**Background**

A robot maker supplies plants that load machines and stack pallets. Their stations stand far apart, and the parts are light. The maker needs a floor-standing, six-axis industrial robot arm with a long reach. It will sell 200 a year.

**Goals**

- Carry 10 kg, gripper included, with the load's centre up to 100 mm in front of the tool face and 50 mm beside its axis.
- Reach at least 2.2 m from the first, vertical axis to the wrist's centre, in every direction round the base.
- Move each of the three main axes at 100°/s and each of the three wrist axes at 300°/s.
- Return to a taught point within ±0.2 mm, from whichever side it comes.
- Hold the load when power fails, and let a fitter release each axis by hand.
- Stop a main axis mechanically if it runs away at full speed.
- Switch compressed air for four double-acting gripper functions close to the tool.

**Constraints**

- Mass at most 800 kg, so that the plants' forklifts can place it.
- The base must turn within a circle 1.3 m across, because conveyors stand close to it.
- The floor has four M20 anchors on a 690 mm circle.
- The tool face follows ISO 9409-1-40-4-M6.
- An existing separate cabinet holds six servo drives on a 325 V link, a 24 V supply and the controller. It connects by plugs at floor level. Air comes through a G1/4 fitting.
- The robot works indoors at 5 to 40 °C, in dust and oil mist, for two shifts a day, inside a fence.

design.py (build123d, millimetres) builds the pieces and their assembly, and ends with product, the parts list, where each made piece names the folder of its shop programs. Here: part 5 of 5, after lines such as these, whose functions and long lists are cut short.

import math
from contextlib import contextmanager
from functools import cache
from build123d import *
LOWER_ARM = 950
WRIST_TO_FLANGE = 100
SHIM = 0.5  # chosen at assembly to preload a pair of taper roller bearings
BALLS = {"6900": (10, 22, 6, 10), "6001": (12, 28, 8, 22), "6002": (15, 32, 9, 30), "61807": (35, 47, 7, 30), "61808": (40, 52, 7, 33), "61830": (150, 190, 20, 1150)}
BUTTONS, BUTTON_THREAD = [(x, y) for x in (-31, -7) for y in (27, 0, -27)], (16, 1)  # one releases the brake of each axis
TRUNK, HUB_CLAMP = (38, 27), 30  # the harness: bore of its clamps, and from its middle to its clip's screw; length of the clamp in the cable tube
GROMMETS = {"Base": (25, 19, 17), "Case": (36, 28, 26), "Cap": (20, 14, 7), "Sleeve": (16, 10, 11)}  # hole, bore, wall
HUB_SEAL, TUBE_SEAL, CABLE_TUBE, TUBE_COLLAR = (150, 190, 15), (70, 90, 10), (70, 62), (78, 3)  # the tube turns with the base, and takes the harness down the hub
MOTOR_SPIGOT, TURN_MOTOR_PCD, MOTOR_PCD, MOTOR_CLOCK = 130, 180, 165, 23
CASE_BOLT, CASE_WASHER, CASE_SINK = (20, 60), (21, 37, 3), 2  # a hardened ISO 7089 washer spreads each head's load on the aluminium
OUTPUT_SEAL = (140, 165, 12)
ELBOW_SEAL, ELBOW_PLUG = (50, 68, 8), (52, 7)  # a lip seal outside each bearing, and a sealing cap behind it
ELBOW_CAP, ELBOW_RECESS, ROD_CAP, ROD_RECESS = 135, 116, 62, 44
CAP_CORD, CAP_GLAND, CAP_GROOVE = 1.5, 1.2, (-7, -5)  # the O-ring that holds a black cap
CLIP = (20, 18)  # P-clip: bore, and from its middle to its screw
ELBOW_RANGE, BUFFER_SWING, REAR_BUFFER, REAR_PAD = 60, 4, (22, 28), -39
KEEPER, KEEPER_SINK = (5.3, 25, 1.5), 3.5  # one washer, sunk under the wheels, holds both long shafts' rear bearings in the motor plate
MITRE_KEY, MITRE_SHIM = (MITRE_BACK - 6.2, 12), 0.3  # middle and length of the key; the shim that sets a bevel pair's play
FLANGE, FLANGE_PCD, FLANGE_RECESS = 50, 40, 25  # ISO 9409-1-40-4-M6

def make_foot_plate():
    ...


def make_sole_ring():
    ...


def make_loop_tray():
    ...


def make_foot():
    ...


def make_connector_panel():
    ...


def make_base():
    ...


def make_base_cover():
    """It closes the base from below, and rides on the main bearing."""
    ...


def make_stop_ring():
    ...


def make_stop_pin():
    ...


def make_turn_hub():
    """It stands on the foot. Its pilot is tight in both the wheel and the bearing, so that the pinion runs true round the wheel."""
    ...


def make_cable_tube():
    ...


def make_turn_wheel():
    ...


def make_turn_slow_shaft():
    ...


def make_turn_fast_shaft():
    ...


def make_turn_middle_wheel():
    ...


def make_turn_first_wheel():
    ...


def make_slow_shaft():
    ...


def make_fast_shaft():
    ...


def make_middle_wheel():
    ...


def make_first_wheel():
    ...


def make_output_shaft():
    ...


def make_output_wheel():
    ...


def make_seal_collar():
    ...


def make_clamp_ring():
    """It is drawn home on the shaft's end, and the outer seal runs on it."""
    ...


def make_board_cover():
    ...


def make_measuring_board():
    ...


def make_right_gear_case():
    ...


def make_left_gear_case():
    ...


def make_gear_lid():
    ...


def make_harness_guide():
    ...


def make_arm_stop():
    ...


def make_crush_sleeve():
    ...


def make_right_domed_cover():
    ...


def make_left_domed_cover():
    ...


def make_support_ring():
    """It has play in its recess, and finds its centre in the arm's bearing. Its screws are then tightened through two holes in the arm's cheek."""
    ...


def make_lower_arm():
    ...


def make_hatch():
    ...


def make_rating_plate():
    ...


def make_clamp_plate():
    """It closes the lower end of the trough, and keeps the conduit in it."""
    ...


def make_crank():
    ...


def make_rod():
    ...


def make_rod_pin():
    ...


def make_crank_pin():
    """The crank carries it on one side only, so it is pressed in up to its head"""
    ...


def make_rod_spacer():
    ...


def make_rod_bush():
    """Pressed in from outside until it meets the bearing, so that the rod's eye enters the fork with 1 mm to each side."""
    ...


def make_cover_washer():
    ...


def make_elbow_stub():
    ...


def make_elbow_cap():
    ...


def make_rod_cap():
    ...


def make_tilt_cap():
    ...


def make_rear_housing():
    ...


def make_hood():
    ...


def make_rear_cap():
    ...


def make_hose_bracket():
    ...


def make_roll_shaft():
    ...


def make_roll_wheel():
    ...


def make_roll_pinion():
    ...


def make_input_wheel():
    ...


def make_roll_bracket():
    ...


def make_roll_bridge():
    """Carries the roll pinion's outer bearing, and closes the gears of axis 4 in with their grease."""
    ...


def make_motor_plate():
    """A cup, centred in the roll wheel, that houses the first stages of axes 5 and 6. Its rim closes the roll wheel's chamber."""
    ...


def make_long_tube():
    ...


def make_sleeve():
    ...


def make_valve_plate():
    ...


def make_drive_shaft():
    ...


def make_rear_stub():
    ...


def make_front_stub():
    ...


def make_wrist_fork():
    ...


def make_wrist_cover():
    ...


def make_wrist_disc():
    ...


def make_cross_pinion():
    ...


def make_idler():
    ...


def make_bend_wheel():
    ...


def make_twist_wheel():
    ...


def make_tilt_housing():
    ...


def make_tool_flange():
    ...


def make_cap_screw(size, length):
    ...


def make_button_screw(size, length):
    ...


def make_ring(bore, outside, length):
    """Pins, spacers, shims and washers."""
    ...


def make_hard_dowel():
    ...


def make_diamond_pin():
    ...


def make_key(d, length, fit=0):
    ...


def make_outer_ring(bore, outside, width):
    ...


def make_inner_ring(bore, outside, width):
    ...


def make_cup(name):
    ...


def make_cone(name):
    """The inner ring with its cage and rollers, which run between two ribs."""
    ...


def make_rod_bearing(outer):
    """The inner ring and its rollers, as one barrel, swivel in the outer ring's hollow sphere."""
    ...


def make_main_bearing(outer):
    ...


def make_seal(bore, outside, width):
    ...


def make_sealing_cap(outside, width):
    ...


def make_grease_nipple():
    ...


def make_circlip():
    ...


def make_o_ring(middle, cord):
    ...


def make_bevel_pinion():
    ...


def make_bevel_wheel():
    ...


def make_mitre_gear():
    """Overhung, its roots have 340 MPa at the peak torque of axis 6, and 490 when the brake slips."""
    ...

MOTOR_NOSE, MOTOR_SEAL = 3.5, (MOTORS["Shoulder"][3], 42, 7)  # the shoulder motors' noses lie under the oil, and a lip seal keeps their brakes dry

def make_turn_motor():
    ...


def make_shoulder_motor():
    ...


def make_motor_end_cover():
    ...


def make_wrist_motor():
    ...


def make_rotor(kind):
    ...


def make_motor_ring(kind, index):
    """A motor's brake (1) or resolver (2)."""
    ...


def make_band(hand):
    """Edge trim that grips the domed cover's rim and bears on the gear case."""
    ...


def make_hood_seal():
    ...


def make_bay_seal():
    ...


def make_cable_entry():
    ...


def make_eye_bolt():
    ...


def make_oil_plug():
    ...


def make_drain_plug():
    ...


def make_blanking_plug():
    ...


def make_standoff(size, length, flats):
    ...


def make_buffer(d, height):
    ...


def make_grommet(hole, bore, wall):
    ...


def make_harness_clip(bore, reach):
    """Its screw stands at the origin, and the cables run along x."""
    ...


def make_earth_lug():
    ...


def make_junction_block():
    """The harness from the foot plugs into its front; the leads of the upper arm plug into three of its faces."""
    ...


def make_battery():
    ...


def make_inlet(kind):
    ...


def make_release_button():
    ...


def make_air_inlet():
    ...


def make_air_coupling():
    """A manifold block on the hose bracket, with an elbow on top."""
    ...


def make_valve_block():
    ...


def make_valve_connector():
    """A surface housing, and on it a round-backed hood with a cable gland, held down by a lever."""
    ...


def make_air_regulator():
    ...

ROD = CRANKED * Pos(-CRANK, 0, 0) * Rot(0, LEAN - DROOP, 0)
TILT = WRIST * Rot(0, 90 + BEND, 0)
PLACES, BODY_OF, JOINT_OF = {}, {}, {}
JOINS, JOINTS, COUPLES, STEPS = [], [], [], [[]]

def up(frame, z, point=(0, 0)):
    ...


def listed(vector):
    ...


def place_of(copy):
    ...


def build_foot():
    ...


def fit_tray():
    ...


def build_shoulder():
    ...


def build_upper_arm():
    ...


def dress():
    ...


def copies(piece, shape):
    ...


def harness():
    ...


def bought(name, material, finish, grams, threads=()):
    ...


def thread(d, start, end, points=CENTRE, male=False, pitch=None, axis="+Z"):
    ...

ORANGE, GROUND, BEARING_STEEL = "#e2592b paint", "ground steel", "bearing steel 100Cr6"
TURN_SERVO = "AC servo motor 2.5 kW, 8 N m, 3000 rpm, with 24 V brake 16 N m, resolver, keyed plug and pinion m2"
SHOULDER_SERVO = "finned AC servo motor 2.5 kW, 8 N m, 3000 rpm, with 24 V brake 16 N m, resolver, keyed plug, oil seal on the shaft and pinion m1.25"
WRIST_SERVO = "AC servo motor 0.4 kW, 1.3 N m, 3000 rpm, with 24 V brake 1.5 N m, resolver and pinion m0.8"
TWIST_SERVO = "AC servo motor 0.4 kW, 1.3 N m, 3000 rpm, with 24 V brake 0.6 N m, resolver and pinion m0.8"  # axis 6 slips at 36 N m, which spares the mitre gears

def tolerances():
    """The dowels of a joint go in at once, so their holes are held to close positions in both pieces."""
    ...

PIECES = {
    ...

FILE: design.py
    "Mitre gear": bought("stock mitre gear m2.5, 16 teeth, case-hardened and lapped in pairs", "case-hardening steel 16MnCr5", "blackened steel", 70),
    "Mitre washer": bought("large washer ISO 7094 M5", "steel", "zinc steel", 4),
    "Motor O-ring": {"bought": "ORING 125x2"},
    "Motor end cover": bought(SHOULDER_SERVO, "aluminium", "black paint", 700),
    "Motor seal": bought(SHOULDER_SERVO, "rubber NBR", "black rubber", 11),
    "Oil plug": bought("magnetic screw plug DIN 908 M16 x 1.5, with captive sealing ring", "steel", "zinc steel", 24, thread(16, 0, -12, male=True, pitch=1.5)),
    "Power connector": bought("heavy-duty panel connector, size 16 B, keyed, 32 crimp poles and earth, 500 V 16 A", "aluminium", "grey paint", 290),
    "Rear buffer": bought("rubber buffer 22 x 28, stud M6", "rubber", "black rubber", 18, thread(6, 0, -10, male=True)),
    "Release button": bought("flush push button M16 x 1, momentary, changeover, 24 V 3 A", "brass", "nickel", 16, thread(BUTTON_THREAD[0], 0, -15, male=True, pitch=BUTTON_THREAD[1])),
    "Right band": bought("rubber edge trim 17 x 12 for 6 mm panels, 1.9 m", "rubber NBR", "black rubber", 290),
    "Rod O-ring": bought("O-ring 41 x 1.5, nbr", "rubber", "black rubber", 0.3),
    "Screw M4x6": {"bought": "ISO4762 M4x6"},
    "Screw M4x8": {"bought": "ISO4762 M4x8"},
    "Screw M4x10": {"bought": "ISO4762 M4x10", "finish": "zinc steel"},
    "Screw M4x12": {"bought": "ISO4762 M4x12", "finish": ORANGE},
    "Screw M5x6": {"bought": "ISO4762 M5x6"},
    "Screw M5x10": {"bought": "ISO4762 M5x10"},
    "Screw M5x12": {"bought": "ISO4762 M5x12"},
    "Screw M5x20": {"bought": "ISO4762 M5x20"},
    "Screw M5x25": {"bought": "ISO4762 M5x25"},
    "Screw M5x30": {"bought": "ISO4762 M5x30"},
    "Screw M6x12": {"bought": "ISO4762 M6x12"},
    "Screw M6x16": {"bought": "ISO4762 M6x16"},
    "Screw M6x25": {"bought": "ISO4762 M6x25"},
    "Screw M6x30": {"bought": "ISO4762 M6x30"},
    "Screw M6x50": {"bought": "ISO4762 M6x50"},
    "Screw M6x70": {"bought": "ISO4762 M6x70"},
    "Screw M6x90": {"bought": "ISO4762 M6x90"},
    "Screw M8x20": {"bought": "ISO4762 M8x20", "finish": "zinc steel"},
    "Screw M8x25": {"bought": "ISO4762 M8x25"},
    "Screw M8x35": {"bought": "ISO4762 M8x35"},
    "Screw M10x20": {"bought": "ISO4762 M10x20 10.9"},
    "Screw M10x30": {"bought": "ISO4762 M10x30"},
    "Screw M10x35": {"bought": "ISO4762 M10x35"},
    "Screw M10x40": {"bought": "ISO4762 M10x40"},
    "Screw M10x45": {"bought": "ISO4762 M10x45"},
    "Screw M10x55": {"bought": "ISO4762 M10x55"},
    "Screw M10x70": {"bought": "ISO4762 M10x70", "finish": ORANGE},
    "Screw M12x16": {"bought": "ISO4762 M12x16", "finish": ORANGE},
    "Screw M12x55": {"bought": "ISO4762 M12x55 10.9"},
    "Screw M12x150": {"bought": "ISO4762 M12x150"},
    "Screw M12x160": {"bought": "ISO4762 M12x160 10.9"},
    "Screw M20x60": {"bought": "ISO4762 M20x60 10.9"},
    "Seal 30x42": bought("rotary shaft seal 30 x 42 x 7, type A, nbr", "rubber", "black rubber", 11),
    "Seal 50x68": bought("rotary shaft seal 50 x 68 x 8, type A, nbr", "rubber", "black rubber", 26),
    "Seal 70x90": bought("rotary shaft seal 70 x 90 x 10, type A, nbr", "rubber", "black rubber", 50),
    "Seal 140x165": bought("rotary shaft seal 140 x 165 x 12, type A, nbr", "rubber", "black rubber", 140),
    "Seal 140x170": bought("rotary shaft seal 140 x 170 x 12, type A, nbr", "rubber", "black rubber", 170),
    "Seal 150x190": bought("rotary shaft seal 150 x 190 x 15, type A, nbr", "rubber", "black rubber", 280),
    "Sealing cap": bought("rubber-coated sealing cap 52 x 7, type VK, nbr", "rubber", "black rubber", 18),
    "Shim 12x18": bought("shim ring DIN 988 12 x 18 x 0.3", "steel", "steel", 0.3),
    "Shim 14x20": bought("shim ring DIN 988 14 x 20 x 0.3", "steel", "steel", 0.4),
    "Shim 37x47": bought("shim ring DIN 988 37 x 47 x 0.5", "steel", "steel", 2.6),
    "Shim 40x50": bought("shim ring DIN 988 40 x 50 x 0.5", "steel", "steel", 2.8),
    "Shim 42x52": bought("shim ring DIN 988 42 x 52 x 0.5", "steel", "steel", 2.9),
    "Shim 90x110": bought("shim ring DIN 988 90 x 110 x 0.5", "steel", "steel", 12.3),
    "Shim 120x150": bought("shim ring DIN 988 120 x 150 x 0.5", "steel", "steel", 25.0),
    "Shoulder brake": bought(SHOULDER_SERVO, "steel", "zinc steel", 2600),
    "Shoulder motor": bought(SHOULDER_SERVO, "aluminium", "black paint", 8800),
    "Shoulder resolver": bought(SHOULDER_SERVO, "steel", "copper", 220),
    "Shoulder rotor": bought(SHOULDER_SERVO, "steel", GROUND, 6300),
    "Signal connector": bought("heavy-duty panel connector, size 6 B, keyed, 24 crimp poles and earth, 250 V 10 A", "aluminium", "grey paint", 180),
    "Sleeve grommet": bought("rubber grommet, hole 16, bore 10, for a 11 mm wall", "rubber", "white rubber", 3),
    "Small dowel": {"bought": "ISO2338 4x16"},
    "Spacer M6x8": bought("aluminium spacer 6.4 x 15 x 8", "aluminium", "aluminium", 3),
    "Spring pin": bought("spring pin ISO 8752 3 x 16", "spring steel", "blackened steel", 0.5),
    "Spring pin 10x18": bought("spring pin ISO 8752 10 x 18", "spring steel", "blackened steel", 7),
    "Standoff M4x8": bought("hexagon standoff M4 x 8, male and female", "steel", "zinc steel", 3, thread(4, 0, -6, male=True) + thread(4, 8, 1)),
    "Standoff M6x40": bought("hexagon standoff M6 x 40, male and female", "steel", "zinc steel", 27, thread(6, 0, -9, male=True) + thread(6, 40, 26)),
    "Trunk clip": bought("rubber-lined P-clip DIN 3016, 38 x 15", "steel", "zinc steel", 22),
    "Turn brake": bought(TURN_SERVO, "steel", "zinc steel", 2600),
    "Turn motor": bought(TURN_SERVO, "aluminium", "black paint", 11500),
    "Turn resolver": bought(TURN_SERVO, "steel", "copper", 130),
    "Turn rotor": bought(TURN_SERVO, "steel", GROUND, 7500),
    "Twist brake": bought(TWIST_SERVO, "steel", "zinc steel", 330),
    "Twist motor": bought(TWIST_SERVO, "aluminium", "black paint", 1000),
    "Twist resolver": bought(TWIST_SERVO, "steel", "copper", 60),
    "Twist rotor": bought(TWIST_SERVO, "steel", GROUND, 520),
    "Valve block": bought("valve terminal, four 5/2 solenoid valves 24 V 1 W", "aluminium", "aluminium", 900),
    "Valve connector": bought("heavy-duty connector, 6 poles, 250 V 10 A: surface housing and side-entry hood", "aluminium", "dark grey paint", 260),
    "Vent plug": bought("filler and vent plug M16 x 1.5, with captive sealing ring", "brass", "nickel", 22, thread(16, 0, -12, male=True, pitch=1.5)),
    "Washer M6": {"bought": "ISO7089 M6"},
    "Washer M20": bought("hardened washer ISO 7089 M20, 300 HV", "steel", "zinc steel", 17),
    "Wrist brake": bought(WRIST_SERVO, "steel", "zinc steel", 330),
    "Wrist motor": bought(WRIST_SERVO, "aluminium", "black paint", 1000),
    "Wrist resolver": bought(WRIST_SERVO, "steel", "copper", 60),
    "Wrist rotor": bought(WRIST_SERVO, "steel", GROUND, 520),
    "Wrist screw": {"bought": "ISO4762 M6x16", "finish": ORANGE},
}

if __name__ == "__main__":
    build_foot()
    fit_tray()
    build_shoulder()
    build_upper_arm()
    dress()
    assembly = Compound(children=[
        *copies("Foot plate", make_foot_plate()),  # Foot plate
        *copies("Sole ring", make_sole_ring()),  # Sole ring
        *copies("Foot", make_foot()),  # Foot
        *copies("Screw M12x150", make_cap_screw(12, 150)),  # Screw M12x150
        *copies("Connector panel", make_connector_panel()),  # Connector panel
        *copies("Earth lug", make_earth_lug()),  # Earth lug
        *copies("Screw M5x6", make_cap_screw(5, 6)),  # Screw M5x6
        *copies("Screw M6x16", make_cap_screw(6, 16)),  # Screw M6x16
        *copies("Screw M4x8", make_cap_screw(4, 8)),  # Screw M4x8
        *copies("Air inlet", make_air_inlet()),  # Air inlet
        *copies("Dowel", make_ring(0, 10, 30)),  # Dowel
        *copies("Base", make_base()),  # Base
        *copies("Screw M12x55", make_cap_screw(12, 55)),  # Screw M12x55
        *copies("Base grommet", make_grommet(*GROMMETS["Base"])),  # Base grommet
        *copies("Oil plug", make_oil_plug()),  # Oil plug
        *copies("Seal 70x90", make_seal(*TUBE_SEAL)),  # Seal 70x90
        *copies("Bearing main outer ring", make_main_bearing(True)),  # Bearing main outer ring
        *copies("Bearing main inner ring", make_main_bearing(False)),  # Bearing main inner ring
        *copies("Screw M10x40", make_cap_screw(10, 40)),  # Screw M10x40
        *copies("Bearing 30205 cup", make_cup("30205")),  # Bearing 30205 cup
        *copies("Bearing 30205 cone", make_cone("30205")),  # Bearing 30205 cone
        *copies("Bearing 30204 cup", make_cup("30204")),  # Bearing 30204 cup
        *copies("Bearing 30204 cone", make_cone("30204")),  # Bearing 30204 cone
        *copies("Turn wheel", make_turn_wheel()),  # Turn wheel
        *copies("Turn hub", make_turn_hub()),  # Turn hub
        *copies("Screw M10x55", make_cap_screw(10, 55)),  # Screw M10x55
        *copies("Turn slow shaft", make_turn_slow_shaft()),  # Turn slow shaft
        *copies("Key 10x20", make_key(32, 20)),  # Key 10x20
        *copies("Turn middle wheel", make_turn_middle_wheel()),  # Turn middle wheel
        *copies("Turn fast shaft", make_turn_fast_shaft()),  # Turn fast shaft
        *copies("Key 8x20", make_key(24, 20)),  # Key 8x20
        *copies("Turn first wheel", make_turn_first_wheel()),  # Turn first wheel
        *copies("Shim 42x52", make_ring(42.2, 51.8, SHIM)),  # Shim 42x52
        *copies("Shim 37x47", make_ring(37.2, 46.8, SHIM)),  # Shim 37x47
        *copies("Base cover", make_base_cover()),  # Base cover
        *copies("Seal 150x190", make_seal(*HUB_SEAL)),  # Seal 150x190
        *copies("Vent plug", make_oil_plug()),  # Vent plug
        *copies("Motor O-ring", make_o_ring(MOTOR_SPIGOT - 3, 2)),  # Motor O-ring
        *copies("Turn motor", make_turn_motor()),  # Turn motor
        *copies("Turn brake", make_motor_ring("Turn", 1)),  # Turn brake
        *copies("Turn resolver", make_motor_ring("Turn", 2)),  # Turn resolver
        *copies("Turn rotor", make_rotor("Turn")),  # Turn rotor
        *copies("Screw M10x35", make_cap_screw(10, 35)),  # Screw M10x35
        *copies("Cable tube", make_cable_tube()),  # Cable tube
        *copies("Diamond pin", make_diamond_pin()),  # Diamond pin
        *copies("Harness clip", make_harness_clip(*CLIP)),  # Harness clip
        *copies("Screw M6x12", make_cap_screw(6, 12)),  # Screw M6x12
        *copies("Standoff M4x8", make_standoff(4, 8, 7)),  # Standoff M4x8
        *copies("Measuring board", make_measuring_board()),  # Measuring board
        *copies("Screw M4x6", make_cap_screw(4, 6)),  # Screw M4x6
        *copies("Battery", make_battery()),  # Battery
        *copies("Screw M4x10", make_cap_screw(4, 10)),  # Screw M4x10
        *copies("Board cover", make_board_cover()),  # Board cover
        *copies("Screw M5x12", make_cap_screw(5, 12)),  # Screw M5x12
        *copies("Right gear case", make_right_gear_case()),  # Right gear case
        *copies("Bearing 32924 cup", make_cup("32924")),  # Bearing 32924 cup
        *copies("Bearing 32924 cone", make_cone("32924")),  # Bearing 32924 cone
        *copies("Output shaft", make_output_shaft()),  # Output shaft
        *copies("Output wheel", make_output_wheel()),  # Output wheel
        *copies("Screw M8x20", make_cap_screw(8, 20)),  # Screw M8x20
        *copies("Fast shaft", make_fast_shaft()),  # Fast shaft
        *copies("First wheel", make_first_wheel()),  # First wheel
        *copies("Slow shaft", make_slow_shaft()),  # Slow shaft
        *copies("Middle wheel", make_middle_wheel()),  # Middle wheel
        *copies("Shim 120x150", make_ring(120.2, 149.8, SHIM)),  # Shim 120x150
        *copies("Gear lid", make_gear_lid()),  # Gear lid
        *copies("Screw M10x70", make_cap_screw(10, 70)),  # Screw M10x70
        *copies("Shoulder motor", make_shoulder_motor()),  # Shoulder motor
        *copies("Shoulder brake", make_motor_ring("Shoulder", 1)),  # Shoulder brake
        *copies("Shoulder resolver", make_motor_ring("Shoulder", 2)),  # Shoulder resolver
        *copies("Motor end cover", make_motor_end_cover()),  # Motor end cover
        *copies("Motor seal", make_seal(*MOTOR_SEAL)),  # Motor seal
        *copies("Shoulder rotor", make_rotor("Shoulder")),  # Shoulder rotor
        *copies("Screw M10x30", make_cap_screw(10, 30)),  # Screw M10x30
        *copies("Eye bolt", make_eye_bolt()),  # Eye bolt
        *copies("Washer M20", make_ring(*CASE_WASHER)),  # Washer M20
        *copies("Screw M20x60", make_cap_screw(*CASE_BOLT)),  # Screw M20x60
        *copies("Lower arm", make_lower_arm()),  # Lower arm
        *copies("Bearing 61830 outer ring", make_outer_ring(*BALLS["61830"][:3])),  # Bearing 61830 outer ring
        *copies("Bearing 61830 inner ring", make_inner_ring(*BALLS["61830"][:3])),  # Bearing 61830 inner ring
        *copies("Bearing 32008 cup", make_cup("32008")),  # Bearing 32008 cup
        *copies("Bearing 32008 cone", make_cone("32008")),  # Bearing 32008 cone
        *copies("Hatch", make_hatch()),  # Hatch
        *copies("Rating plate", make_rating_plate()),  # Rating plate
        *copies("Clamp plate", make_clamp_plate()),  # Clamp plate
        *copies("Screw M12x160", make_cap_screw(12, 160)),  # Screw M12x160
        *copies("Crank", make_crank()),  # Crank
        *copies("Rod", make_rod()),  # Rod
        *copies("Bearing 2206 outer ring", make_rod_bearing(True)),  # Bearing 2206 outer ring
        *copies("Bearing 2206 inner ring", make_rod_bearing(False)),  # Bearing 2206 inner ring
        *copies("Rod spacer", make_rod_spacer()),  # Rod spacer
        *copies("Crank pin", make_crank_pin()),  # Crank pin
        *copies("Rod pin", make_rod_pin()),  # Rod pin
        *copies("Cover washer", make_cover_washer()),  # Cover washer
        *copies("Left gear case", make_left_gear_case()),  # Left gear case
        *copies("Support ring", make_support_ring()),  # Support ring
        *copies("Screw M8x35", make_cap_screw(8, 35)),  # Screw M8x35
        *copies("Standoff M6x40", make_standoff(6, 40, 10)),  # Standoff M6x40
        *copies("Right domed cover", make_right_domed_cover()),  # Right domed cover
        *copies("Right band", make_band(-1)),  # Right band
        *copies("Washer M6", make_ring(6.4, 12, 1.6)),  # Washer M6
        *copies("Left domed cover", make_left_domed_cover()),  # Left domed cover
        *copies("Left band", make_band(1)),  # Left band
        *copies("Rear housing", make_rear_housing()),  # Rear housing
        *copies("Bearing 32918 cup", make_cup("32918")),  # Bearing 32918 cup
        *copies("Bearing 32918 cone", make_cone("32918")),  # Bearing 32918 cone
        *copies("Seal 140x170", make_seal(140, 170, 12)),  # Seal 140x170
        *copies("Roll shaft", make_roll_shaft()),  # Roll shaft
        *copies("Long tube", make_long_tube()),  # Long tube
        *copies("Screw M8x25", make_cap_screw(8, 25)),  # Screw M8x25
        *copies("Shim 90x110", make_ring(90.2, 109.8, SHIM)),  # Shim 90x110
        *copies("Roll wheel", make_roll_wheel()),  # Roll wheel
        *copies("Screw M6x30", make_cap_screw(6, 30)),  # Screw M6x30
        *copies("Roll bracket", make_roll_bracket()),  # Roll bracket
        *copies("Bearing 6900 outer ring", make_outer_ring(*BALLS["6900"][:3])),  # Bearing 6900 outer ring
        *copies("Bearing 6900 inner ring", make_inner_ring(*BALLS["6900"][:3])),  # Bearing 6900 inner ring
        *copies("Roll pinion", make_roll_pinion()),  # Roll pinion
        *copies("Key 4x10", make_key(12, 10)),  # Key 4x10
        *copies("Input wheel", make_input_wheel()),  # Input wheel
        *copies("Roll bridge", make_roll_bridge()),  # Roll bridge
        *copies("Wrist motor", make_wrist_motor()),  # Wrist motor
        *copies("Wrist brake", make_motor_ring("Wrist", 1)),  # Wrist brake
        *copies("Wrist resolver", make_motor_ring("Wrist", 2)),  # Wrist resolver
        *copies("Wrist rotor", make_rotor("Wrist")),  # Wrist rotor
        *copies("Screw M5x20", make_cap_screw(5, 20)),  # Screw M5x20
        *copies("Screw M6x25", make_cap_screw(6, 25)),  # Screw M6x25

        *copies("Sleeve", make_sleeve()),  # Sleeve
        *copies("Bearing 6002 outer ring", make_outer_ring(*BALLS["6002"][:3])),  # Bearing 6002 outer ring
        *copies("Bearing 6002 inner ring", make_inner_ring(*BALLS["6002"][:3])),  # Bearing 6002 inner ring
        *copies("Sleeve grommet", make_grommet(*GROMMETS["Sleeve"])),  # Sleeve grommet
        *copies("Screw M5x25", make_cap_screw(5, 25)),  # Screw M5x25
        *copies("Front buffer", make_buffer(30, 14)),  # Front buffer
        *copies("Rear buffer", make_buffer(*REAR_BUFFER)),  # Rear buffer
        *copies("Wrist fork", make_wrist_fork()),  # Wrist fork
        *copies("Tilt housing", make_tilt_housing()),  # Tilt housing
        *copies("Bearing 32004 cup", make_cup("32004")),  # Bearing 32004 cup
        *copies("Bearing 32004 cone", make_cone("32004")),  # Bearing 32004 cone
        *copies("Seal 30x42", make_seal(30, 42, 7)),  # Seal 30x42
        *copies("Tool flange", make_tool_flange()),  # Tool flange
        *copies("Shim 14x20", make_ring(14.2, 19.8, MITRE_SHIM)),  # Shim 14x20
        *copies("Key 5x12", make_key(14, 12)),  # Key 5x12
        *copies("Mitre gear", make_mitre_gear()),  # Mitre gear
        *copies("Mitre washer", make_ring(5.5, 18, 2)),  # Mitre washer
        *copies("Screw M5x10", make_cap_screw(5, 10)),  # Screw M5x10
        *copies("Tilt cap", make_tilt_cap()),  # Tilt cap
        *copies("Bearing 61808 outer ring", make_outer_ring(*BALLS["61808"][:3])),  # Bearing 61808 outer ring
        *copies("Bearing 61808 inner ring", make_inner_ring(*BALLS["61808"][:3])),  # Bearing 61808 inner ring
        *copies("Bend wheel", make_bend_wheel()),  # Bend wheel
        *copies("Screw M5x30", make_cap_screw(5, 30)),  # Screw M5x30
        *copies("Front stub", make_front_stub()),  # Front stub
        *copies("Bearing 6001 outer ring", make_outer_ring(*BALLS["6001"][:3])),  # Bearing 6001 outer ring
        *copies("Bearing 6001 inner ring", make_inner_ring(*BALLS["6001"][:3])),  # Bearing 6001 inner ring
        *copies("Bevel pinion", make_bevel_pinion()),  # Bevel pinion
        *copies("Spring pin", make_ring(1.8, 3, 16)),  # Spring pin
        *copies("Small dowel", make_ring(0, 4, 16)),  # Small dowel
        *copies("Cross pinion", make_cross_pinion()),  # Cross pinion
        *copies("Bevel wheel", make_bevel_wheel()),  # Bevel wheel
        *copies("Idler", make_idler()),  # Idler
        *copies("Wrist cover", make_wrist_cover()),  # Wrist cover
        *copies("Screw M4x12", make_cap_screw(4, 12)),  # Screw M4x12
        *copies("Twist wheel", make_twist_wheel()),  # Twist wheel
        *copies("Large washer M6", make_ring(6.4, 18, 1.6)),  # Large washer M6
        *copies("Motor plate", make_motor_plate()),  # Motor plate
        *copies("Keeper washer", make_ring(*KEEPER)),  # Keeper washer
        *copies("Keeper screw", make_button_screw(5, 10)),  # Keeper screw
        *copies("Rear stub", make_rear_stub()),  # Rear stub
        *copies("Drive shaft", make_drive_shaft()),  # Drive shaft
        *copies("Shim 40x50", make_ring(40.2, 49.8, SHIM)),  # Shim 40x50
        *copies("Elbow stub", make_elbow_stub()),  # Elbow stub
        *copies("Elbow cap", make_elbow_cap()),  # Elbow cap
        *copies("Elbow O-ring", make_o_ring(ELBOW_RECESS - CAP_GLAND, CAP_CORD)),  # Elbow O-ring
        *copies("Rod cap", make_rod_cap()),  # Rod cap
        *copies("Rod O-ring", make_o_ring(ROD_RECESS - CAP_GLAND, CAP_CORD)),  # Rod O-ring
        *copies("Junction block", make_junction_block()),  # Junction block
        *copies("Rear cap", make_rear_cap()),  # Rear cap
        *copies("Cap grommet", make_grommet(*GROMMETS["Cap"])),  # Cap grommet
        *copies("Hood", make_hood()),  # Hood
        *copies("Screw M6x90", make_cap_screw(6, 90)),  # Screw M6x90
        *copies("Hose bracket", make_hose_bracket()),  # Hose bracket
        *copies("Air coupling", make_air_coupling()),  # Air coupling
        *copies("Spacer M6x8", make_ring(6.4, 15, 8)),  # Spacer M6x8
        *copies("Valve plate", make_valve_plate()),  # Valve plate
        *copies("Valve block", make_valve_block()),  # Valve block
        *copies("Valve connector", make_valve_connector()),  # Valve connector
        *copies("Air regulator", make_air_regulator()),  # Air regulator
        *copies("Loop tray", make_loop_tray()),  # Loop tray
        *copies("Arm stop", make_arm_stop()),  # Arm stop
        *copies("Harness guide", make_harness_guide()),  # Harness guide
        *copies("Rod bush", make_rod_bush()),  # Rod bush
        *copies("Bay seal", make_bay_seal()),  # Bay seal
        *copies("Cable entry", make_cable_entry()),  # Cable entry
        *copies("Case grommet", make_grommet(*GROMMETS["Case"])),  # Case grommet
        *copies("Dowel 5x16", make_ring(0, 5, 16)),  # Dowel 5x16
        *copies("Grease nipple", make_grease_nipple()),  # Grease nipple
        *copies("Hood seal", make_hood_seal()),  # Hood seal
        *copies("Hub clamp", make_ring(TRUNK[0], CABLE_TUBE[1], HUB_CLAMP)),  # Hub clamp
        *copies("Power connector", make_inlet("Power")),  # Power connector
        *copies("Signal connector", make_inlet("Signal")),  # Signal connector
        *copies("Release button", make_release_button()),  # Release button
        *copies("Screw M6x50", make_cap_screw(6, 50)),  # Screw M6x50
        *copies("Screw M6x70", make_cap_screw(6, 70)),  # Screw M6x70
        *copies("Seal 50x68", make_seal(*ELBOW_SEAL)),  # Seal 50x68
        *copies("Sealing cap", make_sealing_cap(*ELBOW_PLUG)),  # Sealing cap
        *copies("Shim 12x18", make_ring(12.2, 17.8, MITRE_SHIM)),  # Shim 12x18
        *copies("Trunk clip", make_harness_clip(*TRUNK)),  # Trunk clip
        *copies("Stop ring", make_stop_ring()),  # Stop ring
        *copies("Stop pin", make_stop_pin()),  # Stop pin
        *copies("Seal collar", make_seal_collar()),  # Seal collar
        *copies("Clamp ring", make_clamp_ring()),  # Clamp ring
        *copies("Crush sleeve", make_crush_sleeve()),  # Crush sleeve
        *copies("Seal 140x165", make_seal(*OUTPUT_SEAL)),  # Seal 140x165
        *copies("Circlip", make_circlip()),  # Circlip
        *copies("Dowel 12x40", make_hard_dowel()),  # Dowel 12x40
        *copies("Spring pin 10x18", make_ring(6, 10, 18)),  # Spring pin 10x18
        *copies("Screw M10x20", make_cap_screw(10, 20)),  # Screw M10x20
        *copies("Screw M10x45", make_cap_screw(10, 45)),  # Screw M10x45
        *copies("Bearing 61807 inner ring", make_inner_ring(*BALLS["61807"][:3])),  # Bearing 61807 inner ring
        *copies("Bearing 61807 outer ring", make_outer_ring(*BALLS["61807"][:3])),  # Bearing 61807 outer ring
        *copies("Twist motor", make_wrist_motor()),  # Twist motor
        *copies("Twist brake", make_motor_ring("Wrist", 1)),  # Twist brake
        *copies("Twist resolver", make_motor_ring("Wrist", 2)),  # Twist resolver
        *copies("Twist rotor", make_rotor("Wrist")),  # Twist rotor
        *copies("Drain plug", make_drain_plug()),  # Drain plug
        *copies("Blanking plug", make_blanking_plug()),  # Blanking plug
        *copies("Wrist screw", make_cap_screw(6, 16)),  # Wrist screw
        *copies("Wrist disc", make_wrist_disc()),  # Wrist disc
        *copies("Screw M12x16", make_cap_screw(12, 16)),  # Screw M12x16
    ])
    product = {
        "name": "Six-axis long-arm industrial robot",
        "yearly": 200,
        "pieces": PIECES,
        "bodies": {body: [copy for copy in BODY_OF if BODY_OF[copy] == body] for body in dict.fromkeys(BODY_OF.values())},
        "joins": JOINS,
        "joints": sorted(JOINTS, key=lambda joint: ("range" not in joint, joint["name"] if "range" in joint else "")),
        "loops": [{"between": ["rod", "housing"], "at": listed(up(ROD, LOWER_ARM).position), "axis": [0, 1, 0]},
                  {"between": ["twist wheel", "twist mitre"], "at": listed((place_of("Key 5x12-2") * Pos(7, 0, 0)).position), "axis": [0, 1, 0]}],
        "couples": COUPLES,
        "followers": [{"joint": "stop ring", "between": ["Stop ring-1", "Stop pin-1"], "pushed": True}],
        # Main axes: 8 N m times the ratio, less 1.5% a stage. The peaks, and the wrist's ratings, are current limits that spare teeth, keys and bearings.
        "drives": [{"joint": "axis 1", "by": ["Turn motor-1", "Turn rotor-1"], "rated": 1300, "peak": 2400, "speed": 103, "brake": True},
                   {"joint": "axis 2", "by": ["Shoulder motor-1", "Shoulder rotor-1"], "rated": 1370, "peak": 2400, "speed": 100, "brake": True},
                   {"joint": "axis 3", "by": ["Shoulder motor-2", "Shoulder rotor-2"], "rated": 1370, "peak": 2400, "speed": 100, "brake": True, "with": "axis 2"},
                   {"joint": "axis 4", "by": ["Wrist motor-1", "Wrist rotor-1"], "rated": 40, "peak": 60, "speed": 300, "brake": True},
                   {"joint": "axis 5", "by": ["Wrist motor-2", "Wrist rotor-2"], "rated": 30, "peak": 50, "speed": 300, "brake": True},
                   {"joint": "axis 6", "by": ["Twist motor-1", "Twist rotor-1"], "rated": 12, "peak": 25, "speed": 300, "brake": True, "with": "axis 5"}],
        "tools": [{"on": "Tool flange-1", "at": listed(up(TILT, WRIST_TO_FLANGE).position), "payload_kg": 10}],
        # Rails, through the two connectors in the foot, all fused in the cabinet but the one for releasing by hand, whose fuse is in the release box:
        #   motor power: six inverters on a 325 V link; 9 A (16 A peak) on 2.5 mm2 to each main motor, 2 A at most on 0.75 mm2 to each wrist motor
        #   24 V 4 A for the six brakes, from the brake contactor, and 24 V 1 A for releasing them by hand, which only the release box feeds, plugged in instead of the cabinet. Each brake hangs on the common tab
        #     of its own button in the panel: at rest it has the first rail, pressed the second. Its pair runs in the motor's cable, which also earths the motor.
        #     The power connector's poles: 18 phases, these two rails and their return, and six that link the buttons to the brakes. The panel has an earth screw.
        #   24 V 0.3 A for the measuring board, which has a fuse for it and one for the 7.2 V battery that keeps the turns counted
        #   24 V 0.2 A for the four valves, in the white cable
        # Axes 1, 2 and 3 have a 12 mm motor cable each; a fourth goes up the arm to the junction block, where axes 4, 5 and 6 plug in.
        # The grey cables bring the six resolvers to the measuring board, and its serial link to the cabinet, which also watches the motors' heat by their current.
        # The robot works inside a fence. Its gate and the stop buttons on cabinet and pendant drop the motor and brake contactors.
        # The blue ones are 6 mm air hoses, and the thick one at the elbow is a conduit that slides in the arm
        "cables": harness(),
        "tolerances": tolerances(),
        "order": STEPS[0],
        "show": [{"move": {f"axis {k + 1}": angle for k, angle in enumerate(pose)}, "seconds": seconds} for *pose, seconds in
                 ((0, 33, -8, 0, -25, 0, 1.2), (0, 5, -25, 0, 20, 90, 1.2), (70, 5, -25, 90, -105, -120, 1.6), (70, 30, 5, 0, -35, -120, 1.2), (0, 0, 0, 0, 0, 0, 1.4))],
        "carries": [{"on": ["Tool flange-1"], "newtons": 100}],
        "stands": False,
        "mounted": ["Foot plate-1"],
        "spec": {"mates": [["Tool flange-1", f"PCD {FLANGE_PCD}"]], "grams": 700000},
    }
